We supply motion components to builders of small machines, and our range lacks a 600 W size. We run our own toolroom and assembly line, so dedicated tooling and fixtures are acceptable.

1. We need a 60 mm AC servo motor: 600 W at 3,000 rpm, 1.91 N m continuous and 5.73 N m peak, with no holding brake. Volume is 30,000 a year.
2. It runs on our existing drive: three phases at 220 V, 3.5 A continuous and 10.5 A peak.
3. It reports absolute position within one turn, to 16 bits, over RS-485 from a 5 V supply.
4. The mounting is fixed: 60 mm square flange, four 5.5 mm holes on a 70 mm circle, and a 50 h6 pilot 3 mm high. Customers fit M5 cap screws from the motor's side.
5. The shaft is 14 h6 and ends 30 mm from the mounting face. It has a DIN 6885 A key, 5 x 5 x 20, and an M5 thread in its end. Hubs up to 25 mm long must seat without touching the pilot.
6. The shaft carries 180 N across, 17 mm from the face, and 90 N along its axis either way. Bearing life is 20,000 h at rated speed.
7. The body stays within 185 mm behind the face and 60 mm square. Cable exits may reach 50 mm from the axis. Mass is at most 2.3 kg.
8. Rotor inertia is at most 0.45 kg cm².
9. It works at rated load in 40 °C air, bolted to a metal machine plate, and is sealed to IP54.
10. It meets IEC 60034-1, including 1,500 V between winding and frame, and has a protective earth.
11. It has two flying leads. The power lead must be replaceable from outside without soldering. If a lead is torn out, earth parts last.

# The design

All positions are in mm behind the mounting face.

**What the brief asks of the iron, shaft and skin**

1. *Torque.* 600 W at 314 rad/s is 1.91 N m. Iron, seal and bearings take about 0.07 N m (estimate), so the air gap must give 1.98 N m at 3.5 A and 5.80 N m at 10.5 A.
2. *Shaft load.* The bearings' middles lie at 11 and 130. The 180 N acts 28 ahead of the front one, so the rear carries 180 × 28 / 119 = 42 N and the front 222 N.

**Getting 600 W into a 60 mm square**

3. *Ten poles and twelve toothed coils.* A four-pole motor needs a yoke of 0.9 T × 14.5 / 2 / 1.5 T = 4.4 mm, against 1.7 mm with ten poles. I have 2.8 mm behind the slot's middle, so four poles would take 1.6 mm from slots about 9 mm deep. Full-pitch coils would also span a quarter of the ring and lengthen the ends.
4. *Stack length 80.* A phase has 144 turns in series. With about 0.9 T in the gap, torque is 3 × (2 × 144 × 0.93 × 0.9 × 0.080 × 0.0143 / √2) × 3.5 = 2.05 N m. A 70 mm stack would give 1.8 N m and fail. With saturation and warm magnets I estimate 2.08 and 5.93 N m, still to be tested.
5. *A stator that opens.* Adjacent coils come within 0.5 mm of each other, and that gap holds two liners. A winding needle has no lane in a closed ring. The yoke is therefore sheared behind each slot, with eleven hinge webs of 0.55 mm and one joint for welding. The stack opens for layered winding, then rolls shut.
6. *Surface magnets.* Twenty N45SH magnets lie on ten flats. At peak torque their glue carries 5.73 / 0.0113 = 507 N over 5,280 mm², or 0.1 MPa. A 0.15 mm stainless sleeve, 28.1 across, catches a loose magnet and leaves a 0.45 mm gap in the 29 mm bore.
7. *Inertia.* Core and the shaft inside it give about 16 kg mm², magnets 15 and the rest 7, so 0.38 kg cm².

**A body that lets the mounting screws past**

8. *Extruded housing.* A casting with 1° of draft over 116 mm would lose 2.0 mm a side, which is the whole wall at the flats. An extrusion keeps its section. Its corner grooves have their floor at radius 30.5; an M5 head reaches in to 30.75. The hot-surface label, 36 × 12, lies on top in a recess 0.2 deep, as on the bare flat it would stand out of the 60 mm square. The recess keeps 4.7 off the flat's middle, so 2.2 mm of wall stays under it, against 2.0 at the middle.
9. *Stator fit.* The stator is 0.1 mm larger than its 56 mm bore. At 85 K of heating the aluminium gains 56 × 12e-6 × 85 = 0.06 mm on it, so 0.04 mm remains. A dowel sets the angle and backs up the fit.

**Holding the sensor gap while the housing grows**

10. *Fixed rear bearing.* Over 119 mm, aluminium outgrows steel by 0.12 mm at 85 K. The 6001 beside the encoder is therefore held both ways, by a circlip on the shaft and a retainer in the shield. The 6202 in front slides under a wave washer that gives 60 N.
11. *Bearing life.* With 90 N pushed in plus the preload, the rear bearing sees about 0.56 × 42 + 1.7 × 150 = 279 N. With a 5.1 kN rating that is (5,100 / 279)³ million turns, or 34,000 h.
12. *Shaft.* C45. Bending is highest at the 14.6 mm undercut inside the front bearing: 42 N × 114 mm / 305 mm³ = 16 MPa. Peak torque puts 5,730 / 494 = 12 MPa of shear into the 13.6 mm undercut at the hub's shoulder; the keyed section bears about as much, before its notch effect. Tripled for notches, that is 48 and 36 MPa, against fatigue limits of about 250 and 150 for C45. Stiffness and bearing sizes set the diameters. A shoulder at -4, only 0.4 mm high, stops a hub 1 mm short of the pilot and leaves 26 mm for it.
13. *Encoder.* A magnet on the shaft's tail faces a board on three posts, whose angle sensor isn't in the model yet. Magnet and board stand 3 mm apart, which leaves room for the chip and its gap. The posts are unevenly spaced, so the board fits one way.

**Live parts close to a metal wall**

14. *Insulation.* Slot liners stand 2.5 mm out of the stack, as creepage from wire to steel. A moulded ring separates the terminal pins from the housing.
15. *Power lead.* A keyed three-way plug passes through a window in the housing into a socket on the ring-shaped connection board. Earth has its own lug and M3 screw on a spot masked from the paint, and lies in a loop with 12 mm of slack.
16. *Cable grips and seals.* In each outlet, two ribs above and a tooth below bite 0.6 mm into the jacket, behind a rubber grommet. The outlets' feet stop their 1 mm gaskets at 0.8. O-rings of 1.5 mm cord, squeezed to 1.2, seal the body joints.

**Making it at 30,000 a year**

- Housing: extruded 6063-T6, sawn, bored, milled and tapped.
- Front flange, rear shield and encoder cover: die-cast A380 with draft, turned at seats and spigots.
- Stator and rotor sheets: 0.5 mm M400-50A from one progressive die; the 24 mm rotor sheet comes out of the stator's 29 mm bore.
- Shaft: turned, milled, hardened at the seal track and ground; undercuts give the wheel its run-out.
- Balance plates and magnet holder: turned from aluminium and brass bar.
- Retainer: stamped DC01. Sleeve: 304 strip, rolled and welded.
- Insulators, guard ring, outlets and cord clamp: moulded PA6-GF30 V0.
- Liners: folded polyester laminate.
- Gaskets: die-cut NBR. Grommets: moulded NBR.
- Boards: etched FR4.
- Bought: wire, terminal pins, magnets, bearings, shaft seal, O-rings, wave washer, circlip, key, dowels, connectors, lug, lock washer, warning label, screws and cable.

**Assembly and service**

1. Bond the stator stack; fit insulators, liners and pins. Wind it open, close and weld it. Fit guard ring and connection board, then varnish.
2. Heat the housing and slide the stator in from the rear, onto its shoulder. Once it has cooled, stick on the warning label.
3. Build the rotor on its shaft: plate, core, magnets, plate, sleeve; then balance it.
4. Slip on the retainer, press on the rear bearing, fit circlip and shield, and tighten the retainer.
5. Lower the housing over the rotor on guides and screw on the shield.
6. Press on the front bearing by its inner ring. Fit flange and seal.
7. Lay the power gasket and cord clamp, plug in the lead, screw down earth and close the outlet. Replacing the lead repeats only this step.
8. Fit magnet holder and encoder board, plug in the encoder lead, close the cover and fit the key.

**Check against the brief**

- 1.91 and 5.73 N m within 3.5 and 10.5 A: to be tested. The estimates leave 2.01 and 5.86 N m, so the peak has only 2% in hand; if it falls short, the stack must grow.
- 3,000 rpm on 220 V: to be tested. Back-EMF takes about 106 V between lines, and the winding's inductive drop comes on top, most of all at peak current.
- 16-bit position over RS-485: to be tested. The planned sensor reports 17 bits; it, the 5 V regulator and the RS-485 driver must first be chosen and drawn.
- Flange, pilot, shaft and key: met. Hub: met if its bore has a 45° chamfer of at most 1 mm. Above 0.4 mm the chamfer itself sits on the shoulder, and the hub goes further in by the excess; at 1 mm that leaves 1 - 0.6 = 0.4 mm to the pilot, for tolerances and the housing's growth. A larger chamfer needs another stop, so the buyer must say which hubs are in use.
- Shaft loads: met. A 90 N pull exceeds the 60 N preload, so the shaft then shifts forward by the rear bearing's play.
- 20,000 h: met for rolling fatigue. Grease and seal life at temperature are to be tested. At 105 °C the housing is past nitrile's usual 100 °C, so shaft and bearing seals, O-rings, gaskets and grommets must change to a hotter grade such as FKM.
- Size: met; 167.5 mm behind the face, 60 mm square, exits 45.3 mm from the axis.
- Mass: met, 2.07 kg. Inertia: met, 0.38 kg cm².
- Rated load in 40 °C air: to be tested. I estimate the winding at 125 °C and the housing at 105 °C, too hot to touch. The wire is class F, for 155 °C, but the PET liners and PA6 insulators aren't shown to be; they need a proven class F grade. A yellow label on top of the housing warns of the hot surface, and a manual, still to be written, must tell machine builders to keep it out of reach.
- IP54, IEC 60034-1 and 1,500 V: to be tested. The rating plate and earth mark that IEC 60034-1 requires are missing from the model and must be added. Protective earth: met at the housing; its continuity to flange, shield and cover is to be tested.
- Power lead replaceable from outside: met. Earth last to part: to be tested; the slack provides for it.

**Trade-offs and open points**

- The encoder board runs at about 100 °C, and its connectors are rated for 105 °C. That margin is an estimate; unless a measurement at rated load confirms it, higher-rated connectors are needed.
- The winding has no temperature sensor and relies on the drive's overload trip. The buyer must confirm that the trip suits this winding; otherwise it needs a sensor.
- At the tightest stator fit, 0.16 mm, hoop stress nears 70,000 × 0.16 / 56 = 200 MPa, above the 170 MPa minimum yield of 6063-T6. At the loosest, hardly any grip remains hot and the dowel takes over. The stator's limits of -0.03 and +0.05 must be narrowed before release.
- The cover's wall beside its screw heads is only 0.84 mm.

design.py (build123d, millimetres) builds the pieces and their assembly, and ends with product, the parts list, where each made piece names the folder of its shop programs. Its other words: bodies: what moves as one, the first standing still; joins: how the copies of a body hold; joints: a tree, each at 0 in the pose drawn; flexible: thin and springy; cables: drawn only; order: each copy with the way it comes from, and how far; show: about six seconds of the product at work; stands: false if it is held, hung or bolted down; mounted: what a wall, door or bench holds; in_place: wound, tied or threaded where it sits; carries: the load of its use; yearly: how many are made in a year; spec: the ratings, loads, sizes and flows of such a product; drives: what moves each axis; tools: tool points with their payload; tolerances: datums, sizes and fits that matter, by piece. Part 1 of 2:

FILE: design.py
"""60 mm flange AC servo motor: 600 W, 220 V, 3000 rpm, 12 slots, 10 poles, magnetic encoder."""
import math

from build123d import *

# The shaft lies along x, with the mounting face at x = 0. Round pieces are built along their own z.


def slope(degrees):
    return math.tan(math.radians(degrees))


def polar(r, degrees):
    return r * math.cos(math.radians(degrees)), r * math.sin(math.radians(degrees))


# Body outline: a square with four stepped corner grooves that clear M5 mounting screws
SIDE = 60
AXIS_Z = SIDE / 2
LOBE = 20  # from a middle plane to a groove's wall
GROOVE_R = 30.5  # the groove's floor
EDGE_R, ROOT_R = 2, 1
TIE_OUT, TIE_ACROSS = 26.5, 17  # the screws that join the body
FLANGE_SCREWS = [(-TIE_OUT, TIE_ACROSS), (TIE_ACROSS, TIE_OUT), (TIE_OUT, -TIE_ACROSS), (-TIE_ACROSS, -TIE_OUT)]
COVER_OUT, COVER_ACROSS = 26.1, 15.7  # the cover's screws turn the other way round
COVER_SCREWS = [(COVER_OUT, COVER_ACROSS), (-COVER_ACROSS, COVER_OUT), (-COVER_OUT, -COVER_ACROSS), (COVER_ACROSS, -COVER_OUT)]
CLEAR = {2.5: 2.9, 3: 3.4}  # clearance holes
PITCH = {2.5: 0.45, 3: 0.5, 5: 0.8}
LEAD = 0.5  # lead-in chamfers
GLUE = 0.02  # a film of solder or adhesive
STOCK = 0.4  # on the machined faces of the die castings
DRAFT, CORE_DRAFT, CAST_R = 1.8, 3.5, 0.6

# Output end: the standard 60 mm servo flange, 50 h6 pilot, 14 h6 shaft end and DIN 6885 A key, each inside its tolerance
BOLT_CIRCLE, BOLT_HOLE = 70, 5.5
PILOT_D, PILOT_H = 50 - 0.01, 3
END_D, END_L = 14 - 0.005, 30
KEY_W, KEY_L, KEYWAY_DEPTH, KEY_X = 5, 20, 3, -17
KEYWAY_W = KEY_W - 0.03  # P9
END_THREAD, END_SINK, END_THREAD_L, END_DRILL_L = 5, 6, 10, 13  # depths

# Front flange
PLATE, PLATE_R = 7, 4.5
HOUSING_X = 11
RECESS_D, RECESS_ID, RECESS_DEPTH = 39, 30, 2.5
NOTCH_R, NOTCH_DEPTH = 3.5, 5
EDGE_BREAK = 0.3  # round the mounting face and its holes
SEAL_D, SEAL_OD, SEAL_W = 15, 26, 5
SEAL_X = 2.3  # the seal's shoulder
THROAT_D = 19
WAVE_X, WAVE_H = 3.8, 1.7  # the wave washer's shoulder, and its working height, at which it gives 60 N; its free height is 3.8
POCKET_ID, POCKET_OD, POCKET_X, RIB = 40, 50.6, 2, 1.6

# Bearings 6202 and 6001: bore, outside, width, over the inner ring
FRONT_BEARING = (15, 35, 11, 21.4)
REAR_BEARING = (12, 28, 8, 17.1)
FRONT_BEARING_X = WAVE_X + WAVE_H
BEARING_FIT = 0.005  # k5 on the shaft, for bearings with C3 clearance
FRONT_SEAT_D = FRONT_BEARING[1] + 0.02  # G6: the outer ring slides under the wave washer

# Spigots and their O-rings
SPIGOT_L, SPIGOT_WALL = 5, 2.5
SPIGOT_PLAY, COVER_PLAY = 0.03, 0.1  # the cover carries no bearing
CORD = 1.5
RING_AT, RING_W, RING_DEPTH = 2.3, 2, 1.2  # the groove's middle lies RING_AT from the joint face

# Housing
HOUSING_L = 116
BORE, FRONT_BORE = 56, 55
TIE_THREAD_L, TIE_DRILL_L = 8.5, 10.5  # M3
SMALL_THREAD_L, SMALL_DRILL_L = 5.5, 7  # M2.5
WINDOW, WINDOW_R = (5.2, 11.2), 1.3  # the power plug passes through the wall
EARTH, EARTH_TURN = (119, 7.9), -81  # the M3 earth screw, and the way that its lug points
LABEL, LABEL_AT = (36, 12, 0.1), (55, -11)  # the hot-surface warning, beside the flat's middle, where the wall is thicker
LABEL_SUNK, LABEL_PLAY, LABEL_R = 0.2, 0.3, 2  # its recess keeps it within the square

# Dowels: one keys the stator, the other clocks shield and cover
DOWEL_D, DOWEL_DRILL, DOWEL_HOLE = 2, 1.85, 2.2
STATOR_DOWEL_X, STATOR_DOWEL_L = 102.4, 3
REAR_DOWEL, REAR_DOWEL_L, DOWEL_SUNK, DOWEL_DRILL_L, COVER_DOWEL_L = (27.8, 11.8), 10, 4.5, 5.5, 3

# Rear shield
SHIELD_X = HOUSING_X + HOUSING_L
RIM = 3
REAR_BEARING_X = SHIELD_X - 1
BOSS_D, LIP_D, LIP = 34.5, 24, 2
CLAMP_GAP = 0.2  # the outer ring stands so far out of its boss, and the retainer clamps it without end play
RETAINER_D, RETAINER_T, RETAINER_R, RETAINER_LOBE = 34, 3, 17.8, 4.2
RETAINER_SCREWS = [polar(RETAINER_R, a) for a in (90, 210, 330)]
RETAINER_BOSS_D = 6.4
POST_D, POST_H, POST_R = 5.5, 24, 18.5
POSTS = [polar(POST_R, a) for a in (30, 150, 280)]  # uneven, so that the board fits one way only

# Encoder cover
COVER_X = SHIELD_X + RIM
COVER_L, COVER_END_R = 37.5, 1.4
COVER_DRAFT, COVER_CORE_DRAFT = 0.8, 1.6
COVER_BORE, COVER_BORE_L, COVER_END = 53, 5.5, 2.5
HEAD_NOTCH_R, HEAD_NOTCH_L = 3.3, 4.2
RELIEF_DEPTH, RELIEF_FROM, RELIEF_R = 5.5, 11, 27.7
SUNK_D, SUNK_DEPTH = 5.2, 4  # the screws' heads lie under the reliefs' floors
COVER_SEAT = COVER_L - RELIEF_DEPTH - SUNK_DEPTH
MOUTH_STOCK = 0.8
SEAT_Y = 29.2  # the flat under the encoder outlet
SEAT_THREAD_L, SEAT_DRILL_L = 4.5, 5.3  # blind, in two ribs
SEAT_RIB_Y, SEAT_RIB_R, SEAT_RIB_FROM = 25.2, 2.7, 13

# Stator: twelve teeth, hinged to each other at the rim. The ring is opened out for winding and closed again
SLOTS, SHEET, SHEETS = 12, 0.5, 160
TEETH = [k * 360 / SLOTS for k in range(SLOTS)]
STACK, STACK_X = SHEET * SHEETS, 25  # stacked to this height within half a sheet, by adding or leaving out sheets
STACK_END = STACK_X + STACK
STATOR_D, STATOR_BORE = BORE + 0.1, 29  # a shrink fit, which stays tight when the motor is hot
STATOR_LIMITS = (-0.03, 0.05)  # on its outside
STATOR_TURN = -7.5  # the key's notch lies on top, and the power plug passes between two terminal pins
TOOTH_W, TOOTH_ROOT, TOOTH_TIP, SLOT_BACK, SLOT_GAP, SLOT_R = 4, 15.5, 15.1, 24.4, 2, 0.3
HINGE_R, HINGE_RELIEF, SHEAR = 27.2, (1.8, 0.6), 0.02  # a relief slot leaves a web of one sheet's thickness at the rim
CLOSING_JOINT, WELD_GROOVE_R = 285, 1.1  # the one joint without a hinge
KEY_NOTCH_W, KEY_NOTCH_R = DOWEL_D + 0.2, 26.8
PEG_R, PEG_HOLE, PEG_D, PEG_L = 26, 1.6, 1.5, 2

# Insulation and winding
LINER, LINER_R, LINER_PLAY, LINER_SEAM = 0.2, 0.2, 0.05, (21.4, 21.6)
LAP = 2.5  # the liners stand out of the stack along the insulators' caps: the creepage from wire to steel
INSULATOR_R, INSULATOR_W, INSULATOR_H, LUG_H, LUG_AT = 26.8, 10.6, 6.5, 1.5, 3.6
CAP_R = 0.9
CAP_H = LAP + CAP_R
FENCE_FROM, FENCE_W, FENCE_H = 14.6, 6.4, 5.5
WIRE, ENAMELLED, COIL_BUILD = 0.5, 0.566, 3.55  # the coil's section has room for 76 turns of grade 2 wire, in layers
PIN_W, PIN_L, PIN_SUNK, PIN_R = 0.8, 7, 3, 25.6
PIN_SEAT = 1.05  # the square pin's corners cut into this hole
PINS = [polar(PIN_R, turn + STATOR_TURN) for turn in TEETH]
GUARD_ID, GUARD_WALL, GUARD_H, GUARD_DRAFT = 53.8, 0.8, 12, 0.7  # the ring between the live pins and the housing
TONGUE_W, TONGUE_L = DOWEL_D, 1
GUARD_RIB, GUARD_RIB_R = polar(GUARD_ID / 2, CLOSING_JOINT + STATOR_TURN), 0.8

# Boards
BOARD = 1.6
RING_BOARD_D, RING_BOARD_ID, RING_BOARD_NOTCH_R = 53.7, 31, GUARD_RIB_R + 0.15
PIN_HOLE, PHASE_HOLE = 1.45, 1.4  # 0.3 over the pins' diagonal
RING_BOARD_X = STACK_END + INSULATOR_H + LUG_H
PHASE_Y, PHASE_PITCH = -3.25, 3.5  # the power socket's middle and its pitch
PHASE_SOCKET, PHASE_SOCKET_Z = (4.6, 11.6, 6.5), 15.8
PHASE_PLUG, PHASE_PLUG_SUNK, PHASE_PLUG_KEY = (3.4, 10.2, 14), 5, 0.9
PHASE_X = RING_BOARD_X + BOARD + PHASE_SOCKET[0] / 2
PHASE_PADS = [(PHASE_Y + way * PHASE_PITCH, 17.3 if way else 20.8) for way in (-1, 0, 1)]  # staggered, so that 2.5 at least lies between them
ENCODER_D, ENCODER_HOLE = 44, 2.7
ENCODER_X = SHIELD_X + POST_H
SOCKET_AT, SOCKET_SIZE = (0, -6.2), (9.6, 5.45, 5.7)  # Molex CLIK-Mate 1.25, five ways, for 105 C
SOCKET_PADS_AT = (SOCKET_AT[0], SOCKET_AT[1] - 0.8)  # the body overhangs its pads on the latch's side
PLUG_SIZE, PLUG_SUNK, PLUG_PITCH = (7.5, 3.6, 5.7), 4, 1.25
LATCH_W, LATCH_FROM, LATCH_TO, BARB = 2, 0.9, 2, 0.32

# Rotor
POLES = 10
CORE_BORE, CORE_FIT, CORE_D, CORE_FLAT = 16, 0.03, 24, 11.25
CORE_LIMITS = (-0.04, 0.012)  # on its bore, whose grip carries the torque
MAGNET_W, MAGNET_T, MAGNET_L, MAGNET_CROWN, MAGNET_PLAY = 6.6, 2.5, STACK / 2, 12.5, 0.1
LIGHT_HOLE, LIGHT_R = 1.6, 9.65
MAGNET_GLUE = 0.05  # under each magnet
ROTOR_D = 2 * (CORE_FLAT + MAGNET_GLUE + MAGNET_T)
SLEEVE_T, SLEEVE_GLUE = 0.15, 0.1  # the sleeve still passes over magnets that are 0.05 too thick
SLEEVE_D = ROTOR_D + 2 * SLEEVE_GLUE + 2 * SLEEVE_T
BALANCE_D, BALANCE_T, BALANCE_LEAD = ROTOR_D + SLEEVE_GLUE, 3, (0.3, 1.1)  # the plates lead the sleeve over the magnets' edges, and centre it

# Shaft behind the seal
TRACK_X, TRACK_EDGE = -4, 0.1  # a square shoulder stops a hub short of the pilot
TRACK_D, TRACK_TO = SEAL_D - 0.04, SEAL_X + 0.5  # the bearing passes over the seal's track without scoring it
COLLAR_D, COLLAR_FROM, COLLAR_TO = 19.5, FRONT_BEARING_X + FRONT_BEARING[2], STACK_X - BALANCE_T
CORE_SEAT_TO = STACK_X + STACK + BALANCE_T + 1
WAIST_D = 15
CLIP_X, SHAFT_CLIP_D, SHAFT_CLIP_T, CLIP_PLAY = REAR_BEARING_X + REAR_BEARING[2], 11.5, 1, 0.1  # DIN 471 12 x 1
HOLDER_X, TAIL_D, TAIL_L, TAIL_PLAY = CLIP_X + 3, 8, 7.5, 0.02
UNDERCUT_W, UNDERCUT = 1.1, 0.2
FLAT_DEPTH, FLAT_L, SET_SCREW_AT, SET_SCREW_L = 0.5, 5, 3.8, 4
CENTRE_D = 3
HOLDER_D, HOLDER_L, HOLDER_BORE_L, HOLDER_LIP, HOLDER_WINDOW = 15, 11.5, 8, 0.5, 4.5
SENSOR_MAGNET_D, SENSOR_MAGNET_T, SENSOR_POCKET_D = 6, 2.5, 6.1

# Outlets: x from their front edge, z from the face that they stand on
OUTLET_W, OUTLET_WALL, ROOM_R = 26, 1.8, 0.6
GASKET, SQUEEZED = 1, 0.8
LAND, FRONT_LAND, LAND_R = 1.8, 3, 4  # the encoder gasket: its wider front balances it about the screws, and its round rear corners pass the cover's relief
FOOT_R, FOOT_PLAY = 2.4, 0.3
GROMMET_SQUEEZE = 0.3  # a fifth of its wall
POWER_GRIP, SIGNAL_GRIP = (1.2, 4.6), (3, 6.8)  # where the grommets seal the jackets
# Cord grips: the outlets' screws draw two ribs down on the jacket, and a tooth between them bears on it from below
BITE, GRIP_RIB, GRIP_PITCH, JACKET_PAST = 0.6, 1.1, 1.5, 3
POWER_TOOTH_X, SIGNAL_TOOTH_X = 6.9, 9
CLAMP, CLAMP_PLAY = (3.2, 11, 3.8), 0.1
GATE_ROOM, GATE_ROOM_R = 0.6, 3  # the gasket clears the clamp's gate, whichever way round it goes in
POWER_X, POWER_L, POWER_H = 101, 23, 14.8
POWER_SCREW, POWER_SEAT, POWER_POCKET_R = (8.5, 10), 6.5, 3.2
POWER_CABLE, POWER_CABLE_Z, POWER_SLOT = 6.5, 7.8, 9
POWER_SPREAD, SIGNAL_SPREAD = 3, 1  # degrees on the gateways' legs; the power outlet's mould shuts along them
POWER_ROOM_X, POWER_CATCH, POWER_FLARE = 13.4, (1.9, 3.6), (9.6, 4.2, 14, 7.8)
SIGNAL_X, SIGNAL_L, SIGNAL_H = 138, 25, 16.1
SIGNAL_SCREW, SIGNAL_SEAT, SIGNAL_POCKET_R = (9, 9), 8.5, 2.55
SIGNAL_CABLE, SIGNAL_CABLE_Z, SIGNAL_SLOT, RIDGE_W = 6, 10.5, 8.2, 12
SEAM = [(-1, 9.6), (2, 8.9), (8, 6.2), (SIGNAL_L + 1, 6.2)]  # between base and lid
SIGNAL_ROOM_X, SADDLE_Z = 9.8, 6.5
SIGNAL_CATCH, SIGNAL_FLANGE = (4.1, 5.6), (14, 3.5, 11)  # the grommet's flange lies in a slot of base and lid
SIGNAL_HOLE_D, SIGNAL_HOLE_X = 11, 16.3  # the plug passes through
NECK_BORE, NECK_L, NECK_PLAY = 8.8, 4.5, 0.3  # the base reaches through the cover's wall and guards the cores

ON_FLOOR = (Align.CENTER, Align.CENTER, Align.MIN)
HANGING = (Align.CENTER, Align.CENTER, Align.MAX)


def section(points, plane=Plane.XZ):
    """A closed polygon on a plane; on XZ its points are (radius, height) of a turned shape."""
    with BuildSketch(plane) as sketch:
        with BuildLine():
            Polyline(*points, close=True)
        make_face()
    return sketch.sketch


def disc(d, z):
    with BuildSketch(Plane.XY.offset(z)) as sketch:
        Circle(d / 2)
    return sketch.sketch


def body_outline(z):
    with BuildSketch(Plane.XY.offset(z)) as sketch:
        Circle(GROOVE_R)
        Rectangle(SIDE, SIDE, mode=Mode.INTERSECT)
        RectangleRounded(SIDE, 2 * LOBE, EDGE_R)
        RectangleRounded(2 * LOBE, SIDE, EDGE_R)
        fillet([v for v in sketch.vertices() if abs(math.hypot(v.X, v.Y) - GROOVE_R) < 0.01], ROOT_R)
    return sketch.sketch


def screw_notches(radius, z):
    """Four notches round the flange screws' heads, each open to its side."""
    with BuildSketch(Plane.XY.offset(z)) as sketch:
        with PolarLocations(0, 4):
            with Locations((TIE_OUT + radius, -TIE_ACROSS)):
                SlotCenterToCenter(2 * radius, 2 * radius)
    return sketch.sketch


def tapped(d, thread_l, drill_l):
    """A blind tapped hole, down from z = 0."""
    with BuildPart() as hole:
        Cylinder(d / 2, thread_l, align=HANGING)
        Cylinder((d - PITCH[d]) / 2, drill_l, align=HANGING)
    return hole.part


def rings(solid, z, r_from, r_to):
    """A solid's circular edges about its axis on one level, between two radii."""
    circles = solid.edges().filter_by(GeomType.CIRCLE).filter_by_position(Axis.Z, z - 0.01, z + 0.01)
    return [e for e in circles if e.is_closed and r_from < e.radius < r_to]


def spigot_cut(bore, face, way, play=SPIGOT_PLAY):
    """What the lathe takes from a joint face and its spigot, with the O-ring's groove and the lead-in."""
    r, near, far = (bore - play) / 2, RING_AT - RING_W / 2, RING_AT + RING_W / 2
    floor = bore / 2 - RING_DEPTH
    points = [(SIDE, 0), (r, 0), (r, near), (floor, near), (floor, far), (r, far), (r, SPIGOT_L - LEAD), (r - 2 * LEAD, SPIGOT_L + LEAD), (SIDE, SPIGOT_L + LEAD)]
    return section([(x, face + way * z) for x, z in points])


def spigot_blank(bore, face, way):
    """The spigot as cast, with stock outside and draft on both sides."""
    outer, inner = bore / 2 + STOCK, bore / 2 - SPIGOT_WALL
    points = [(outer + SPIGOT_L * slope(DRAFT), 0), (outer, SPIGOT_L), (inner, SPIGOT_L), (inner - SPIGOT_L * slope(CORE_DRAFT), 0)]
    return section([(x, face + way * z) for x, z in points])


# ---------------------------------------------------------------- frame
def flange_casting():
    back = HOUSING_X + SPIGOT_L
    with BuildPart() as casting:
        with BuildSketch(Plane.XY.offset(PLATE)):
            RectangleRounded(SIDE, SIDE, PLATE_R)
        extrude(amount=-(PLATE + STOCK), taper=DRAFT)
        extrude(body_outline(PLATE), HOUSING_X + STOCK - PLATE, taper=DRAFT)
        extrude(disc(FRONT_BORE + 3 * STOCK, HOUSING_X), SPIGOT_L, taper=DRAFT)
        extrude(disc(PILOT_D + 2.5 * STOCK, 0), -PILOT_H, taper=DRAFT)
        # ring recess in the pilot
        lean, floor = RECESS_DEPTH * slope(2 * CORE_DRAFT), RECESS_DEPTH - PILOT_H
        revolve(section([(RECESS_ID / 2, -PILOT_H), (RECESS_ID / 2 + lean, floor), (RECESS_D / 2 - lean, floor), (RECESS_D / 2, -PILOT_H)]), mode=Mode.SUBTRACT)
        # cored seats of seal and bearing
        seal, seat = SEAL_OD / 2 - STOCK, FRONT_SEAT_D / 2 - STOCK / 2
        revolve(section([(0, -PILOT_H), (seal, -PILOT_H), (seal - 0.3, SEAL_X - STOCK), (THROAT_D / 2 - 0.8, SEAL_X - STOCK), (THROAT_D / 2 - 0.5, WAVE_X + STOCK),
                         (seat - 0.6, WAVE_X + STOCK), (seat, back), (0, back)]), mode=Mode.SUBTRACT)
        fillet(rings(casting, -STOCK, PILOT_D / 2, SIDE / 2) + rings(casting, HOUSING_X + STOCK, FRONT_BORE / 2, SIDE / 2)
               + rings(casting, SEAL_X - STOCK, THROAT_D / 2, seal) + rings(casting, WAVE_X + STOCK, THROAT_D / 2, seat), CAST_R)
        # eight pockets between bearing boss and spigot
        with BuildSketch(Plane.XY.offset(back)) as pockets:
            Circle(POCKET_OD / 2)
            Circle(POCKET_ID / 2, mode=Mode.SUBTRACT)
            with PolarLocations(0, 4, angular_range=180):
                Rectangle(SIDE, RIB, mode=Mode.SUBTRACT)
            fillet(pockets.vertices(), 1.5)
        extrude(amount=POCKET_X - back, taper=2.6, mode=Mode.SUBTRACT)
        fillet([e for e in casting.edges() if abs(e.center().Z - POCKET_X) < 0.01 or abs(e.center().Z - floor) < 0.01], CAST_R)
        extrude(screw_notches(NOTCH_R + 0.3, -STOCK), NOTCH_DEPTH + STOCK, taper=CORE_DRAFT + 0.5, mode=Mode.SUBTRACT)
        with BuildSketch(Plane.XY.offset(-STOCK)):
            with PolarLocations(BOLT_CIRCLE / 2, 4, 45):
                Circle(BOLT_HOLE / 2 - 0.15)
        extrude(amount=PLATE + STOCK, taper=CORE_DRAFT, mode=Mode.SUBTRACT)
    return casting.part


def make_front_flange():
    back, pilot, seal, seat = HOUSING_X + SPIGOT_L, PILOT_D / 2, SEAL_OD / 2, FRONT_SEAT_D / 2
    with BuildPart() as flange:
        add(flange_casting())
        revolve(section([(SIDE, 0), (pilot, 0), (pilot, LEAD - PILOT_H), (pilot - 2 * LEAD, -LEAD - PILOT_H), (SIDE, -LEAD - PILOT_H)]), mode=Mode.SUBTRACT)
        revolve(spigot_cut(FRONT_BORE, HOUSING_X, 1), mode=Mode.SUBTRACT)
        revolve(section([(0, -PILOT_H), (seal + LEAD, -PILOT_H), (seal, LEAD - PILOT_H), (seal, SEAL_X), (THROAT_D / 2, SEAL_X), (THROAT_D / 2, WAVE_X),
                         (seat, WAVE_X), (seat, back - LEAD), (seat + LEAD, back), (0, back)]), mode=Mode.SUBTRACT)
        with PolarLocations(BOLT_CIRCLE / 2, 4, 45):
            Hole(BOLT_HOLE / 2)
        with Locations(*FLANGE_SCREWS):
            Hole(CLEAR[3] / 2)
        mounting_face = flange.faces().filter_by(Plane.XY).filter_by_position(Axis.Z, -0.01, 0.01)[0]
        chamfer(mounting_face.edges() - rings(flange, 0, pilot - LEAD, pilot + LEAD), EDGE_BREAK)
    return flange.part


HOUSING_TOP_HOLES = [(POWER_X + POWER_SCREW[0], side * POWER_SCREW[1]) for side in (-1, 1)]


def make_housing():
    shoulder = STACK_X - HOUSING_X
    with BuildPart() as housing:
        extrude(body_outline(0), HOUSING_L)
        # the stator comes from the rear, with its connections last, and stops on the step in the bore
        revolve(section([(0, 0), (FRONT_BORE / 2 + LEAD, 0), (FRONT_BORE / 2, 2 * LEAD), (FRONT_BORE / 2, shoulder), (BORE / 2, shoulder), (BORE / 2, HOUSING_L - 2 * LEAD),
                         (BORE / 2 + LEAD, HOUSING_L), (0, HOUSING_L)]), mode=Mode.SUBTRACT)
        with Locations(*[Location((x, y, 0), (180, 0, 0)) for x, y in FLANGE_SCREWS], *[Location((x, y, HOUSING_L)) for x, y in FLANGE_SCREWS]):
            add(tapped(3, TIE_THREAD_L, TIE_DRILL_L), mode=Mode.SUBTRACT)
        with Locations(*[(x, y, HOUSING_L) for x, y in COVER_SCREWS]):
            add(tapped(2.5, SMALL_THREAD_L, SMALL_DRILL_L), mode=Mode.SUBTRACT)
        with Locations((*REAR_DOWEL, HOUSING_L)):
            Cylinder(DOWEL_D / 2, DOWEL_SUNK, align=HANGING, mode=Mode.SUBTRACT)
            Cylinder(DOWEL_DRILL / 2, DOWEL_DRILL_L, align=HANGING, mode=Mode.SUBTRACT)
        # under the power outlet: its two screws, the earth screw, the stator's dowel and the plug's window
        with BuildSketch(Plane.XZ.offset(-SIDE / 2)):
            for (x, y), d in [(at, 2.5) for at in HOUSING_TOP_HOLES] + [(EARTH, 3), ((STATOR_DOWEL_X, 0), DOWEL_D)]:
                with Locations((y, x - HOUSING_X)):
                    Circle(d / 2)
            with Locations((PHASE_Y, PHASE_X - HOUSING_X)):
                RectangleRounded(WINDOW[1], WINDOW[0], WINDOW_R)
        extrude(amount=8, mode=Mode.SUBTRACT)
        # the warning label's recess
        with BuildSketch(Plane.XZ.offset(-SIDE / 2)):
            with Locations((LABEL_AT[1], LABEL_AT[0] - HOUSING_X)):
                RectangleRounded(LABEL[1] + 2 * LABEL_PLAY, LABEL[0] + 2 * LABEL_PLAY, LABEL_R)
        extrude(amount=LABEL_SUNK, mode=Mode.SUBTRACT)
    return housing.part


SHIELD_SEAT = REAR_BEARING_X - SHIELD_X  # the bearing's front face, in the shield
SHIELD_FLOOR = SHIELD_SEAT + REAR_BEARING[2]
BOSS_FRONT, BOSS_TOP = SHIELD_SEAT + CLAMP_GAP, SHIELD_FLOOR + LIP


def shield_casting():
    seat = REAR_BEARING[1] / 2 - STOCK / 2
    with BuildPart() as casting:
        extrude(body_outline(-STOCK), RIM + 2 * STOCK, taper=DRAFT)
        revolve(spigot_blank(BORE, 0, -1))
        revolve(spigot_blank(COVER_BORE, RIM, 1))
        # bearing boss, with three lugs for the retainer's screws, and the encoder's posts
        extrude(disc(BOSS_D, 0), BOSS_FRONT - STOCK, taper=CORE_DRAFT)
        with BuildSketch(Plane.XY.offset(BOSS_TOP)) as boss:
            Circle(BOSS_D / 2 - (BOSS_TOP - RIM) * slope(CORE_DRAFT))
            with Locations(*RETAINER_SCREWS):
                Circle(RETAINER_BOSS_D / 2)
            fillet([v for v in boss.vertices() if math.hypot(v.X, v.Y) < RETAINER_R and abs(v.Y) > 0.1], 2)
        extrude(amount=RIM - BOSS_TOP, taper=-CORE_DRAFT)
        with Locations(*[(x, y, RIM) for x, y in POSTS]):
            Cone(POST_D / 2 + (POST_H - RIM) * slope(1.3), POST_D / 2, POST_H + STOCK - RIM, align=ON_FLOOR)
        webs = [face for face in casting.faces().filter_by(Plane.XY) if -2 * STOCK < face.center().Z < RIM + 1 and face.bounding_box().size.X < BORE - 2]
        roots = [edge for z in (-STOCK, RIM + STOCK) for edge in rings(casting, z, COVER_BORE / 2, SIDE / 2)]
        fillet([edge for web in webs for edge in web.edges()] + roots, CAST_R)
        revolve(section([(0, BOSS_FRONT - STOCK), (seat, BOSS_FRONT - STOCK), (seat - 0.5, SHIELD_FLOOR - STOCK), (LIP_D / 2 - 0.8, SHIELD_FLOOR - STOCK),
                         (LIP_D / 2 - 0.5, BOSS_TOP), (0, BOSS_TOP)]), mode=Mode.SUBTRACT)
    return casting.part


def make_rear_shield():
    seat, faced = REAR_BEARING[1] / 2, BOSS_D / 2 + 2
    with BuildPart() as shield:
        add(shield_casting())
        revolve(spigot_cut(BORE, 0, -1), mode=Mode.SUBTRACT)
        revolve(spigot_cut(COVER_BORE, RIM, 1, COVER_PLAY), mode=Mode.SUBTRACT)
        revolve(section([(0, -SPIGOT_L), (faced, -SPIGOT_L), (faced, BOSS_FRONT), (seat + LEAD, BOSS_FRONT), (seat, BOSS_FRONT + LEAD),
                         (seat, SHIELD_FLOOR), (LIP_D / 2, SHIELD_FLOOR), (LIP_D / 2, BOSS_TOP), (0, BOSS_TOP)]), mode=Mode.SUBTRACT)
        split(bisect_by=Plane.XY.offset(POST_H), keep=Keep.BOTTOM)
        with Locations(*[(x, y, POST_H) for x, y in POSTS]):
            add(tapped(2.5, SMALL_THREAD_L, SMALL_DRILL_L), mode=Mode.SUBTRACT)
        with Locations(*FLANGE_SCREWS, *RETAINER_SCREWS):
            Hole(CLEAR[3] / 2)
        with Locations(*COVER_SCREWS):
            Hole(CLEAR[2.5] / 2)
        with Locations(REAR_DOWEL):
            Hole(DOWEL_HOLE / 2)
    return shield.part


def retainer_outline():
    with BuildSketch() as sketch:
        Circle(RETAINER_D / 2)
        with Locations(*RETAINER_SCREWS):
            Circle(RETAINER_LOBE)
        fillet([v for v in sketch.vertices() if math.hypot(v.X, v.Y) < RETAINER_R and abs(v.Y) > 0.1], RETAINER_LOBE)
    return sketch.sketch


def make_bearing_retainer():
    with BuildPart() as retainer:
        extrude(retainer_outline(), RETAINER_T)
        Hole(LIP_D / 2)
        with Locations(*RETAINER_SCREWS):
            Hole(3 / 2)
    return retainer.part


def cover_casting():
    with BuildPart() as casting:
        extrude(body_outline(-MOUTH_STOCK), COVER_L + MOUTH_STOCK, taper=COVER_DRAFT)
        fillet(casting.edges().group_by(Axis.Z)[-1], COVER_END_R)
        # reliefs for the cover's own screws
        with BuildSketch(Plane.XY.offset(COVER_L - RELIEF_DEPTH)) as reliefs:
            with PolarLocations(0, 4):
                with Locations((LOBE, RELIEF_FROM)):
                    Rectangle(LOBE, LOBE * 0.7, align=Align.MIN)
            Circle(RELIEF_R, mode=Mode.SUBTRACT)
            fillet([v for v in reliefs.vertices() if abs(min(abs(v.X), abs(v.Y)) - RELIEF_FROM) < 0.01], 1.5)
        extrude(amount=RELIEF_DEPTH + 1, taper=-CORE_DRAFT, mode=Mode.SUBTRACT)
        # notches over the heads of the shield's screws
        extrude(screw_notches(HEAD_NOTCH_R + 0.3, -MOUTH_STOCK), HEAD_NOTCH_L + MOUTH_STOCK, taper=CORE_DRAFT + 1, mode=Mode.SUBTRACT)
        # room for the encoder
        with BuildPart(mode=Mode.SUBTRACT) as room:
            extrude(disc(COVER_BORE - 1.5 * STOCK, -MOUTH_STOCK), COVER_L - COVER_END + MOUTH_STOCK, taper=COVER_CORE_DRAFT)
            fillet(room.edges().sort_by(Axis.Z)[-1], 1.5)
            length = COVER_L - SEAT_RIB_FROM
            with Locations(*[(side * SIGNAL_SCREW[1], SEAT_RIB_Y, SEAT_RIB_FROM) for side in (-1, 1)]):
                Cone(SEAT_RIB_R, SEAT_RIB_R + length * slope(COVER_CORE_DRAFT), length, align=ON_FLOOR, mode=Mode.SUBTRACT)
    return casting.part


SEAT_FROM, SEAT_W, SEAT_R = SIGNAL_X - COVER_X - 0.5, OUTLET_W + 1, 1.5
COVER_TOP_HOLES = [(side * SIGNAL_SCREW[1], SIGNAL_X + SIGNAL_SCREW[0] - COVER_X) for side in (-1, 1)]
COVER_WIRE_HOLE = (0, SIGNAL_X + SIGNAL_HOLE_X - COVER_X)


def make_encoder_cover():
    bore = COVER_BORE / 2
    with BuildPart() as cover:
        add(cover_casting())
        split(bisect_by=Plane.XY, keep=Keep.TOP)
        revolve(section([(0, 0), (bore + LEAD, 0), (bore, 2 * LEAD), (bore, COVER_BORE_L), (0, COVER_BORE_L)]), mode=Mode.SUBTRACT)
        with Locations(*[(x, y, COVER_L - RELIEF_DEPTH) for x, y in COVER_SCREWS]):
            Cylinder(SUNK_D / 2, SUNK_DEPTH, align=HANGING, mode=Mode.SUBTRACT)
            Hole(CLEAR[2.5] / 2)
        with Locations(REAR_DOWEL):
            Cylinder(DOWEL_HOLE / 2, COVER_DOWEL_L, align=ON_FLOOR, mode=Mode.SUBTRACT)
        # flat seat and holes for the outlet
        with BuildSketch(Plane.XZ.offset(-SEAT_Y)):
            with Locations((0, SEAT_FROM + COVER_L / 2)):
                RectangleRounded(SEAT_W, COVER_L, SEAT_R)
        extrude(amount=-2, mode=Mode.SUBTRACT)
        with Locations(*[Location((x, SEAT_Y, z), (-90, 0, 0)) for x, z in COVER_TOP_HOLES]):
            add(tapped(2.5, SEAT_THREAD_L, SEAT_DRILL_L), mode=Mode.SUBTRACT)
        with Locations(Location((COVER_WIRE_HOLE[0], SEAT_Y, COVER_WIRE_HOLE[1]), (-90, 0, 0))):
            Cylinder(SIGNAL_HOLE_D / 2, 8, align=HANGING, mode=Mode.SUBTRACT)
    return cover.part


# ---------------------------------------------------------------- stator
def slot_wall():
    """The wall of the slot that lies on +x, from one tooth's tip round to the next one's."""
    half = [(TOOTH_TIP, -SLOT_GAP / 2)] + [tuple(Vector(x, TOOTH_W / 2).rotate(Axis.Z, -180 / SLOTS))[:2] for x in (TOOTH_ROOT, SLOT_BACK)]
    return half + [(SLOT_BACK / math.cos(math.pi / SLOTS), 0)] + [(x, -y) for x, y in half[::-1]]


JOINTS = [turn + 180 / SLOTS for turn in TEETH]
HINGES = [turn for turn in JOINTS if turn != CLOSING_JOINT]


def make_stator_lamination():
    mouth = STATOR_BORE / 2 - 1
    with BuildSketch() as slot:
        add(section([(mouth, -SLOT_GAP / 2), *slot_wall(), (mouth, SLOT_GAP / 2)], Plane.XY))
        fillet([v for v in slot.vertices() if v.X > TOOTH_TIP + 0.1 and abs(v.Y) > 0.1], SLOT_R)
    with BuildPart() as lamination:
        with BuildSketch():
            Circle(STATOR_D / 2)
            Circle(STATOR_BORE / 2, mode=Mode.SUBTRACT)
            with PolarLocations(0, SLOTS, 180 / SLOTS):
                add(slot.sketch, mode=Mode.SUBTRACT)
            with PolarLocations(PEG_R, SLOTS):
                Circle(PEG_HOLE / 2, mode=Mode.SUBTRACT)  # for the stacking pins, then the insulators' pegs
            # behind each slot the yoke is sheared through, up to its hinge's relief
            with PolarLocations(HINGE_R, SLOTS, 180 / SLOTS):
                Rectangle(HINGE_R - SLOT_BACK, SHEAR, align=(Align.MAX, Align.CENTER), mode=Mode.SUBTRACT)
            with Locations(*[Location(polar(HINGE_R, turn), turn) for turn in HINGES]):
                SlotOverall(*HINGE_RELIEF, rotation=90, mode=Mode.SUBTRACT)
            with Locations(Location(polar(STATOR_D / 2, CLOSING_JOINT), CLOSING_JOINT)):
                Rectangle(STATOR_D / 2 - SLOT_BACK, SHEAR, align=(Align.MAX, Align.CENTER), mode=Mode.SUBTRACT)
                Circle(WELD_GROOVE_R, mode=Mode.SUBTRACT)
            with PolarLocations(KEY_NOTCH_R, 1, 90 - STATOR_TURN):
                Rectangle(3, KEY_NOTCH_W, align=(Align.MIN, Align.CENTER), mode=Mode.SUBTRACT)
        extrude(amount=SHEET)
    return lamination.part


def slot_middle(x, off):
    """The point at x that lies so far off the middle of the slot, beside the tooth on +x."""
    return x, x * slope(180 / SLOTS) - off / math.cos(math.pi / SLOTS)


def liner_corners():
    """Round half a slot: across its mouth, along tooth and yoke, and two flaps that part the coil from its neighbour."""
    flank = TOOTH_W / 2
    return [slot_middle(LINER_SEAM[0], LINER_PLAY), slot_middle(TOOTH_ROOT, LINER_PLAY), (TOOTH_ROOT, flank), (SLOT_BACK, flank),
            slot_middle(SLOT_BACK, LINER_PLAY), slot_middle(LINER_SEAM[1], LINER_PLAY)]


def make_slot_liner():
    with BuildPart() as liner:
        with BuildSketch():
            with BuildLine():
                FilletPolyline(*liner_corners(), radius=LINER_R + LINER)
                offset(amount=LINER, side=Side.RIGHT)
            make_face()
        extrude(amount=STACK + 2 * LAP)
    return liner.part


def make_end_insulator():
    """For one end of the tooth on +x."""
    with BuildPart() as insulator:
        with BuildSketch():
            Circle(INSULATOR_R)
            with Locations((SLOT_BACK, 0)):
                Rectangle(INSULATOR_R, INSULATOR_W, align=(Align.MIN, Align.CENTER), mode=Mode.INTERSECT)
        extrude(amount=INSULATOR_H, taper=0.6)
        # a cap as wide as the tooth, which the liners lap, and a fence that keeps the coil out of the bore
        with BuildSketch(Plane.YZ.offset(TOOTH_ROOT - LEAD)) as cap:
            Rectangle(TOOTH_W, CAP_H, align=(Align.CENTER, Align.MIN))
            fillet(cap.vertices().group_by(Axis.Y)[-1], CAP_R)
        extrude(amount=SLOT_BACK - TOOTH_ROOT + 2 * LEAD)
        with BuildSketch():
            with Locations((FENCE_FROM, 0)):
                Rectangle(TOOTH_ROOT - FENCE_FROM, FENCE_W, align=(Align.MIN, Align.CENTER))
        extrude(amount=FENCE_H, taper=0.6)
        # lugs that carry the connection board clear of the wire wrap
        with BuildSketch(Plane.XY.offset(INSULATOR_H)):
            with Locations(*[(SLOT_BACK + 1, side * LUG_AT) for side in (-1, 1)]):
                Rectangle(1.4, 2)
        extrude(amount=LUG_H, taper=2)
        with Locations((PEG_R, 0)):
            Cylinder(PEG_D / 2, PEG_L, align=HANGING)
        with Locations((PIN_R, 0, INSULATOR_H)):
            Cylinder(PIN_SEAT / 2, PIN_SUNK, align=HANGING, mode=Mode.SUBTRACT)
    return insulator.part


def make_coil():
    """72 turns round the tooth on +x, in layers of 15, 14, 15, 13, 10 and 5, and the end that is wrapped round its pin, drawn as one body"""
    inner, outer, flank, off = TOOTH_ROOT + LINER, SLOT_BACK - LINER, TOOTH_W / 2 + LINER, LINER_PLAY + LINER
    top = flank + COIL_BUILD
    knee = (top - slot_middle(0, off)[1]) / slope(180 / SLOTS)
    with BuildSketch(Plane.XY.offset(STACK / 2)) as side:
        add(section([(inner, flank), (outer, flank), (outer, top), (knee, top), slot_middle(inner, off)], Plane.XY))
        fillet(side.vertices(), ENAMELLED / 2)
    with BuildSketch(Plane.YZ.offset(inner)) as first_turn:
        with Locations((0, STACK / 2)):
            RectangleRounded(2 * flank, STACK + 2 * CAP_H, CAP_R + LINER)
    with BuildPart() as coil:
        sweep(side.sketch, first_turn.sketch.wire())
        wrap = STACK + INSULATOR_H + 0.1
        with Locations((outer - 1, 0, wrap + 0.1)):
            Box(PIN_R - outer + 1, WIRE, WIRE, align=(Align.MIN, Align.CENTER, Align.MIN))
        with Locations((PIN_R, 0, wrap)):
            Cylinder(PIN_W / 2 + 1.2 * WIRE, 2 * WIRE, align=ON_FLOOR)
            Box(PIN_W + 2 * GLUE, PIN_W + 2 * GLUE, 2 * WIRE, align=ON_FLOOR, mode=Mode.SUBTRACT)
    return coil.part


def make_terminal_pin():
    with BuildPart() as pin:
        Box(PIN_W, PIN_W, PIN_L, align=ON_FLOOR)
        chamfer(pin.edges().filter_by(Axis.Z, reverse=True), 0.25)
    return pin.part


def guard_notch():
    """The power plug's way through the guard ring, behind the board."""
    with BuildPart() as notch:
        with BuildSketch(Plane.XY.offset(RING_BOARD_X + BOARD - STACK_END)):
            with Locations((PHASE_Y, GUARD_ID / 2)):
                Rectangle(WINDOW[1], 6)
        extrude(amount=GUARD_H, taper=-3)
    return notch.part


def make_guard_ring():
    """Its tongue lies in the stack's notch, and its rib in the board's: the board fits on its pins one way only."""
    bore, lean = GUARD_ID / 2, GUARD_H * slope(GUARD_DRAFT)
    with BuildPart() as guard:
        revolve(section([(bore, 0), (bore + GUARD_WALL, 0), (bore + GUARD_WALL + lean, GUARD_H), (bore + lean, GUARD_H)]))
        with Locations(GUARD_RIB):
            Cone(GUARD_RIB_R - 0.02, GUARD_RIB_R - lean - 0.02, GUARD_H, align=ON_FLOOR)
        with BuildSketch():
            Circle(bore + GUARD_WALL)
            Circle(bore, mode=Mode.SUBTRACT)
            Rectangle(TONGUE_W, SIDE, align=(Align.CENTER, Align.MIN), mode=Mode.INTERSECT)
        extrude(amount=-TONGUE_L)
        add(guard_notch(), mode=Mode.SUBTRACT)
    return guard.part


def ring_board_outline():
    with BuildSketch() as sketch:
        Circle(RING_BOARD_D / 2)
        with Locations(GUARD_RIB):
            Circle(RING_BOARD_NOTCH_R, mode=Mode.SUBTRACT)
    return sketch.sketch


def make_connection_board():
    with BuildPart() as board:
        extrude(ring_board_outline(), BOARD)
        Hole(RING_BOARD_ID / 2)
        with Locations(*PINS):
            Hole(PIN_HOLE / 2)
        with Locations(*PHASE_PADS):
            Hole(PHASE_HOLE / 2)
    return board.part


# ---------------------------------------------------------------- rotor
FRONT_JOURNAL_D = FRONT_BEARING[0] + BEARING_FIT
CORE_SEAT_D = CORE_BORE + CORE_FIT
JOURNAL_D = REAR_BEARING[0] + BEARING_FIT
TAIL_X = HOLDER_X + TAIL_L
# grinding undercuts and the circlip's groove: from, width, diameter
SHAFT_GROOVES = [(TRACK_X - UNDERCUT_W, UNDERCUT_W, END_D - 2 * UNDERCUT), (COLLAR_FROM - UNDERCUT_W, UNDERCUT_W, FRONT_BEARING[0] - 2 * UNDERCUT),
                 (COLLAR_TO, UNDERCUT_W, CORE_BORE - 2 * UNDERCUT), (REAR_BEARING_X, UNDERCUT_W, REAR_BEARING[0] - 2 * UNDERCUT), (CLIP_X, SHAFT_CLIP_T + CLIP_PLAY, SHAFT_CLIP_D)]

def shaft_profile(stock=0.0):
    """Diameter and place along the shaft, front half and rear half; stock stays on the faces that are ground."""
    end, track, front_journal, seat, journal = (d + 2 * stock for d in (END_D, TRACK_D, FRONT_JOURNAL_D, CORE_SEAT_D, JOURNAL_D))
    tail = TAIL_D - TAIL_PLAY
    front = [(END_D - 1.2, -END_L), (end, 0.6 + stock - END_L), (end, TRACK_X), (TRACK_D - 2 * TRACK_EDGE, TRACK_X), (track, TRACK_X + TRACK_EDGE + stock), (track, TRACK_TO),
             (front_journal, TRACK_TO + 1), (front_journal, COLLAR_FROM), (COLLAR_D - 0.6, COLLAR_FROM), (COLLAR_D, COLLAR_FROM + 0.3)]
    rear = [(COLLAR_D, COLLAR_TO), (seat, COLLAR_TO), (seat, CORE_SEAT_TO), (WAIST_D, CORE_SEAT_TO + 2), (WAIST_D, REAR_BEARING_X), (journal, REAR_BEARING_X),
            (journal, HOLDER_X - LEAD - stock), (JOURNAL_D - 2 * LEAD, HOLDER_X), (tail, HOLDER_X), (tail, TAIL_X - LEAD), (tail - 2 * LEAD, TAIL_X)]
    return front, rear


def make_shaft():
    front, rear = shaft_profile()
    with BuildPart() as shaft:
        revolve(section([(0, END_SINK / 2 - END_L), (END_SINK / 2, -END_L), *[(d / 2, z) for d, z in front + rear], (CENTRE_D / 2, TAIL_X), (0, TAIL_X - CENTRE_D / 2 / slope(30))]))
        for z, width, d in SHAFT_GROOVES:
            revolve(section([(d / 2, z), (COLLAR_D, z), (COLLAR_D, z + width), (d / 2, z + width)]), mode=Mode.SUBTRACT)
        with Locations(Location((0, 0, -END_L), (180, 0, 0))):
            add(tapped(END_THREAD, END_THREAD_L, END_DRILL_L), mode=Mode.SUBTRACT)
        with BuildSketch(Plane.XZ.offset(KEYWAY_DEPTH - END_D / 2)):
            with Locations((0, KEY_X)):
                SlotOverall(KEY_L, KEYWAY_W, rotation=90)
        extrude(amount=-KEY_W, mode=Mode.SUBTRACT)
        # flat for the magnet holder's set screw
        with Locations((0, TAIL_D / 2 - FLAT_DEPTH, HOLDER_X + SET_SCREW_AT)):
            Box(TAIL_D, 1, FLAT_L, align=(Align.CENTER, Align.MIN, Align.CENTER), mode=Mode.SUBTRACT)
    return shaft.part


def make_rotor_lamination():
    with BuildPart() as lamination:
        with BuildSketch():
            Circle(CORE_D / 2)
            Circle(CORE_BORE / 2, mode=Mode.SUBTRACT)
            with PolarLocations(CORE_FLAT, POLES):
                Rectangle(2, MAGNET_W + MAGNET_PLAY, align=(Align.MIN, Align.CENTER), mode=Mode.SUBTRACT)  # the ribs between the flats space the magnets
            with PolarLocations(LIGHT_R, POLES):
                Circle(LIGHT_HOLE / 2, mode=Mode.SUBTRACT)
        extrude(amount=SHEET)
    return lamination.part


def make_magnet():
    with BuildPart() as magnet:
        with BuildSketch():
            with Locations((ROTOR_D / 2 - MAGNET_CROWN, 0)):
                Circle(MAGNET_CROWN)
            with Locations((CORE_FLAT + MAGNET_GLUE, 0)):
                Rectangle(5, MAGNET_W, align=(Align.MIN, Align.CENTER), mode=Mode.INTERSECT)
        extrude(amount=MAGNET_L)
    return magnet.part


def make_magnet_sleeve():
    with BuildPart() as sleeve:
        with BuildSketch():
            Circle(SLEEVE_D / 2)
            Circle(SLEEVE_D / 2 - SLEEVE_T, mode=Mode.SUBTRACT)
        extrude(amount=STACK + BALANCE_T)
    return sleeve.part


def make_balance_plate():
    rim, bore = BALANCE_D / 2, CORE_BORE / 2
    with BuildPart() as plate:
        revolve(section([(bore, 0), (rim, 0), (rim, BALANCE_T - BALANCE_LEAD[1]), (rim - BALANCE_LEAD[0], BALANCE_T), (bore + 0.3, BALANCE_T), (bore, BALANCE_T - 0.3)]))
    return plate.part


def make_magnet_holder():
    outer, bore, pocket, floor = HOLDER_D / 2, TAIL_D / 2, SENSOR_POCKET_D / 2, HOLDER_L - HOLDER_LIP
    with BuildPart() as holder:
        revolve(section([(bore + 0.3, 0), (outer - 0.3, 0), (outer, 0.3), (outer, HOLDER_L), (HOLDER_WINDOW / 2, HOLDER_L), (HOLDER_WINDOW / 2, floor),
                         (pocket, floor), (pocket, HOLDER_BORE_L), (bore, HOLDER_BORE_L), (bore, 0.3)]))
        with Locations(Location((0, 0, SET_SCREW_AT), (-90, 0, 0))):
            Cylinder(1.5, HOLDER_D, align=ON_FLOOR, mode=Mode.SUBTRACT)
    return holder.part


def make_encoder_board():
    with BuildPart() as board:
        Cylinder(ENCODER_D / 2, BOARD, align=ON_FLOOR)
        with Locations(*POSTS):
            Hole(ENCODER_HOLE / 2)
    return board.part


# ---------------------------------------------------------------- outlets
def block(side_view, half_front_view, radius=0):
    """The solid that has this outline from the side (x, z) and this one from the front (y, z), rounded above its floor."""
    with BuildPart() as solid:
        extrude(section(side_view), OUTLET_W, both=True)
        extrude(section(half_front_view + [(-y, z) for y, z in half_front_view[::-1]], Plane.YZ), SIDE, both=True, mode=Mode.INTERSECT)
        if radius:
            fillet(solid.edges() - solid.faces().sort_by(Axis.Z)[0].edges(), radius)
    return solid.part


def arch(width, low, middle, spread, plane):
    """A cable's gateway: round at the top about the cable's middle, with legs that spread from it at a tangent."""
    side, rise = polar(width / 2, spread)
    top = middle + rise
    foot = side + (top - low) * slope(spread)
    with BuildSketch(plane) as sketch:
        with BuildLine():
            Polyline((-side, top), (-foot, low), (foot, low), (side, top))
            ThreePointArc((side, top), (0, middle + width / 2), (-side, top))
        make_face()
    return sketch.sketch


def side_slots(screw, radius, z):
    """Two slots, round about an outlet's screws and open to its sides."""
    with BuildSketch(Plane.XY.offset(z)) as sketch:
        with Locations(*[(screw[0], side * (screw[1] + 3)) for side in (-1, 1)]):
            SlotCenterToCenter(6, 2 * radius, rotation=90)
    return sketch.sketch


def feet(screw):
    """Pads round an outlet's screws that stop the gasket's squeeze"""
    with BuildPart() as pads:
        with Locations(*[(screw[0], side * screw[1]) for side in (-1, 1)]):
            Cylinder(FOOT_R, SQUEEZED, align=ON_FLOOR)
    return pads.part


def grip_ribs(tooth_x, jacket_top, width):
    """Two ribs across a gateway's roof, which bite into the jacket"""
    tip, root, low = GRIP_RIB / 2 - 0.2, GRIP_RIB / 2 + 0.2, jacket_top - BITE
    with BuildPart() as ribs:
        for x in (tooth_x - GRIP_PITCH, tooth_x + GRIP_PITCH):
            extrude(section([(x - tip, low), (x + tip, low), (x + root, low + 3), (x - root, low + 3)]), width / 2, both=True)
    return ribs.part


def grip_tooth(x, low, jacket_bottom, width):
    """The tooth that meets them from below"""
    with BuildPart() as tooth:
        with BuildSketch(Plane.XY.offset(low)):
            with Locations((x, 0)):
                Rectangle(GRIP_RIB + 0.3, width)
        extrude(amount=jacket_bottom + BITE - low, taper=8)
    return tooth.part


POWER_KNEE, POWER_LEAN, POWER_BLEND = 5.5, 2.6, 25  # about the knee the sides curve in


def power_outlet_room():
    """The gateway with its ribs, the slots for the grommet's flange and the cord clamp, the wiring room and the screw holes"""
    half, wall = OUTLET_W / 2, OUTLET_WALL
    with BuildPart() as room:
        extrude(arch(POWER_SLOT, 0, POWER_CABLE_Z, POWER_SPREAD, Plane.YZ.offset(-1)), POWER_ROOM_X + 1.5, dir=(1, 0, 0))
        add(grip_ribs(POWER_TOOTH_X, POWER_CABLE_Z + POWER_CABLE / 2, OUTLET_W), mode=Mode.SUBTRACT)
        with BuildSketch(Plane.XY.offset(CLAMP[2])):
            with Locations((POWER_TOOTH_X, 0)):
                Rectangle(CLAMP[0] + CLAMP_PLAY, CLAMP[1] + CLAMP_PLAY)
        extrude(amount=-CLAMP[2], taper=-1)
        near, narrow, far, broad = POWER_FLARE
        extrude(section([(near, -narrow), (far, -broad), (far, broad), (near, narrow)], Plane.XY), POWER_H - 2 * wall, taper=1)
        add(block([(POWER_ROOM_X - 0.1, 0), (POWER_ROOM_X + 0.15, POWER_H - wall - 0.1), (POWER_L - wall - 0.2, 6.7), (POWER_L - wall, 0)],
                  [(half - wall, 0), (half - wall - 0.15, POWER_KNEE), (half - wall - POWER_LEAN, POWER_H)], ROOM_R))
        front, back, top, wide = POWER_CATCH[0] - 0.1, POWER_CATCH[1] + 0.1, 11.5, half - 3
        lean = top * slope(0.6)
        add(block([(front, 0), (front + lean, top), (back - lean, top), (back, 0)], [(wide, 0), (wide - lean, top)], ROOM_R))
        with Locations(*[(POWER_SCREW[0], side * POWER_SCREW[1], 0) for side in (-1, 1)]):
            Cone(CLEAR[2.5] / 2 + 0.08, CLEAR[2.5] / 2, POWER_SEAT, align=ON_FLOOR)
    return room.part


def make_power_outlet():
    half = OUTLET_W / 2
    flank = [(half, SQUEEZED), (half - 0.15, POWER_KNEE), (half - POWER_LEAN, POWER_H)]
    side_view = [(0, SQUEEZED), (0.15, POWER_KNEE), (0.9, POWER_H - 1), (3.5, POWER_H), (14, POWER_H), (POWER_L - 0.2, 7.5), (POWER_L, SQUEEZED)]
    with BuildPart() as outlet:
        with BuildSketch(Plane.YZ) as front_view:
            add(section(flank + [(-y, z) for y, z in flank[::-1]], Plane.XY))
            fillet(front_view.vertices().group_by(Axis.Y)[1], POWER_BLEND)
        extrude(amount=POWER_L)
        extrude(section(side_view), OUTLET_W, both=True, mode=Mode.INTERSECT)
        blended = outlet.edges().filter_by(Axis.X).filter_by_position(Axis.Z, 0, POWER_H - 1)
        fillet([e for e in outlet.edges() - blended if e.center().Z > SQUEEZED + 0.1 and abs(e.center().Z - POWER_KNEE) > 0.01], 0.5)
        add(feet(POWER_SCREW))
        with BuildPart(mode=Mode.SUBTRACT) as pockets:
            extrude(side_slots(POWER_SCREW, POWER_POCKET_R, POWER_SEAT), POWER_H, taper=-1)
            fillet(pockets.edges().group_by(Axis.Z)[0], ROOM_R)
        add(power_outlet_room(), mode=Mode.SUBTRACT)
    return outlet.part


def make_cord_clamp():  # it stands on the housing, in a slot of the power outlet
    with BuildPart() as clamp:
        with BuildSketch():
            Rectangle(*CLAMP[:2])
        extrude(amount=CLAMP[2], taper=1)
        chamfer(clamp.edges().group_by(Axis.Z)[-1], LEAD)
        add(grip_tooth(0, CLAMP[2], POWER_CABLE_Z - POWER_CABLE / 2, POWER_SLOT - 0.6))
    return clamp.part


def signal_outlet_skin():
    half = OUTLET_W / 2
    with BuildPart() as skin:
        add(block([(0, SQUEEZED), (3.2, 12.9), (SIGNAL_L - 0.3, 9.9), (SIGNAL_L, SQUEEZED)], [(half, SQUEEZED), (half - 0.7, SIGNAL_H)], 0.9))
        add(block([(2.1, 9.2), (3.9, SIGNAL_H), (9, SIGNAL_H), (SIGNAL_L - 1.3, 12.6), (SIGNAL_L - 1, 9.2)], [(RIDGE_W / 2 + 0.6, 9.2), (RIDGE_W / 2, SIGNAL_H)], 0.9))
    return skin.part


def under_seam():
    with BuildPart() as lower:
        extrude(section([(SEAM[0][0], -SIDE), *SEAM, (SEAM[-1][0], -SIDE)]), OUTLET_W, both=True)
    return lower.part


def base_screw_holes():
    with BuildPart() as holes:
        with Locations(*[(SIGNAL_SCREW[0], side * SIGNAL_SCREW[1]) for side in (-1, 1)]):
            Cone(CLEAR[2.5] / 2 + 0.1, CLEAR[2.5] / 2, SIGNAL_SEAT, align=ON_FLOOR)
        add(under_seam(), mode=Mode.INTERSECT)
    return holes.part


def neck_bore():
    length = NECK_L + SQUEEZED + OUTLET_WALL
    with BuildPart() as bore:
        with Locations((SIGNAL_HOLE_X, 0, -NECK_L)):
            Cone(NECK_BORE / 2, NECK_BORE / 2 + length * slope(1), length, align=ON_FLOOR)
    return bore.part


def make_encoder_outlet_base():
    floor, wall = SQUEEZED + OUTLET_WALL, OUTLET_WALL + 0.4
    with BuildPart() as base:
        add(signal_outlet_skin())
        add(under_seam(), mode=Mode.INTERSECT)
        add(feet(SIGNAL_SCREW))
        # the slot for the grommet's flange, and the wiring room with two screw bosses; the cord grip's saddle lies between them
        with BuildPart(mode=Mode.SUBTRACT) as room:
            with BuildSketch(Plane.XY.offset(floor)) as plan:
                with Locations(((SIGNAL_ROOM_X + SIGNAL_L - wall) / 2, 0)):
                    Rectangle(SIGNAL_L - wall - SIGNAL_ROOM_X, OUTLET_W - 2 * wall)
                add(side_slots(SIGNAL_SCREW, 3, 0), mode=Mode.SUBTRACT)
                fillet([v for v in plan.vertices() if abs(v.Y) > SIGNAL_SCREW[1] + 1 or v.X < SIGNAL_ROOM_X + 0.1], ROOM_R + 0.2)
            extrude(amount=8, taper=-1)
            fillet(room.edges().group_by(Axis.Z)[0], ROOM_R)
        with BuildSketch(Plane.XY.offset(floor)):
            with Locations((sum(SIGNAL_CATCH) / 2, 0)):
                RectangleRounded(SIGNAL_CATCH[1] - SIGNAL_CATCH[0] + 0.1, OUTLET_W - 2 * wall, ROOM_R)
        extrude(amount=8, taper=-0.6, mode=Mode.SUBTRACT)
        with Locations((0, 0, SADDLE_Z)):
            Box(2 * SIGNAL_ROOM_X, SIGNAL_SLOT + 0.1, 5, align=ON_FLOOR, mode=Mode.SUBTRACT)
        add(grip_tooth(SIGNAL_TOOTH_X, SEAM[-1][1], SIGNAL_CABLE_Z - SIGNAL_CABLE / 2, SIGNAL_SLOT - 0.6))
        neck = (SIGNAL_HOLE_D - NECK_PLAY) / 2
        with Locations((SIGNAL_HOLE_X, 0, -NECK_L)):
            Cone(neck - (NECK_L + SQUEEZED) * slope(1), neck, NECK_L + SQUEEZED, align=ON_FLOOR)
        add(neck_bore(), mode=Mode.SUBTRACT)
        add(base_screw_holes(), mode=Mode.SUBTRACT)
    return base.part


def lid_room():
    """The gateway with its ribs, the slot for the grommet's flange, and the hollow under the ridge and the shoulders"""
    half, wall, low = OUTLET_W / 2, OUTLET_WALL, SEAM[-1][1] - 1
    with BuildPart() as room:
        extrude(arch(SIGNAL_SLOT, low, SIGNAL_CABLE_Z, SIGNAL_SPREAD, Plane.YZ), 8.5, dir=(1, 0, 0))
        add(block([(7.8, low), (8, SIGNAL_H - wall), (SIGNAL_L - 2.9, 11.2), (SIGNAL_L - 2.7, low)], [(SIGNAL_SLOT / 2 + 0.3, low), (SIGNAL_SLOT / 2 + 0.1, SIGNAL_H)], ROOM_R))
        add(block([(13.2, low), (13.3, 9.6), (SIGNAL_L - 2.2, 8.3), (SIGNAL_L - 2.1, low)], [(half - wall - 0.3, low), (half - wall - 0.6, SIGNAL_H)], ROOM_R))
        add(grip_ribs(SIGNAL_TOOTH_X, SIGNAL_CABLE_Z + SIGNAL_CABLE / 2, OUTLET_W), mode=Mode.SUBTRACT)
        with BuildSketch(Plane.XY.offset(SIGNAL_FLANGE[2] + 0.1)):
            with Locations((sum(SIGNAL_CATCH) / 2, 0)):
                Rectangle(SIGNAL_CATCH[1] - SIGNAL_CATCH[0] + 0.1, SIGNAL_FLANGE[0] + 0.2)
        extrude(amount=low - SIGNAL_FLANGE[2], taper=-0.6)
    return room.part


def make_encoder_outlet_lid():
    with BuildPart() as lid:
        add(signal_outlet_skin())
        add(under_seam(), mode=Mode.SUBTRACT)
        add(lid_room(), mode=Mode.SUBTRACT)
        with Locations(*[(SIGNAL_SCREW[0], side * SIGNAL_SCREW[1], SIGNAL_SEAT) for side in (-1, 1)]):
            Cone(SIGNAL_POCKET_R, SIGNAL_POCKET_R + 0.1, 5, align=ON_FLOOR, mode=Mode.SUBTRACT)
            Hole(CLEAR[2.5] / 2)
    return lid.part


def gasket_blank(length, screw):
    with BuildSketch() as sketch:
        with Locations((length / 2, 0)):
            RectangleRounded(length, OUTLET_W, 1)
        add(side_slots(screw, FOOT_R + FOOT_PLAY, 0), mode=Mode.SUBTRACT)
    return sketch.sketch
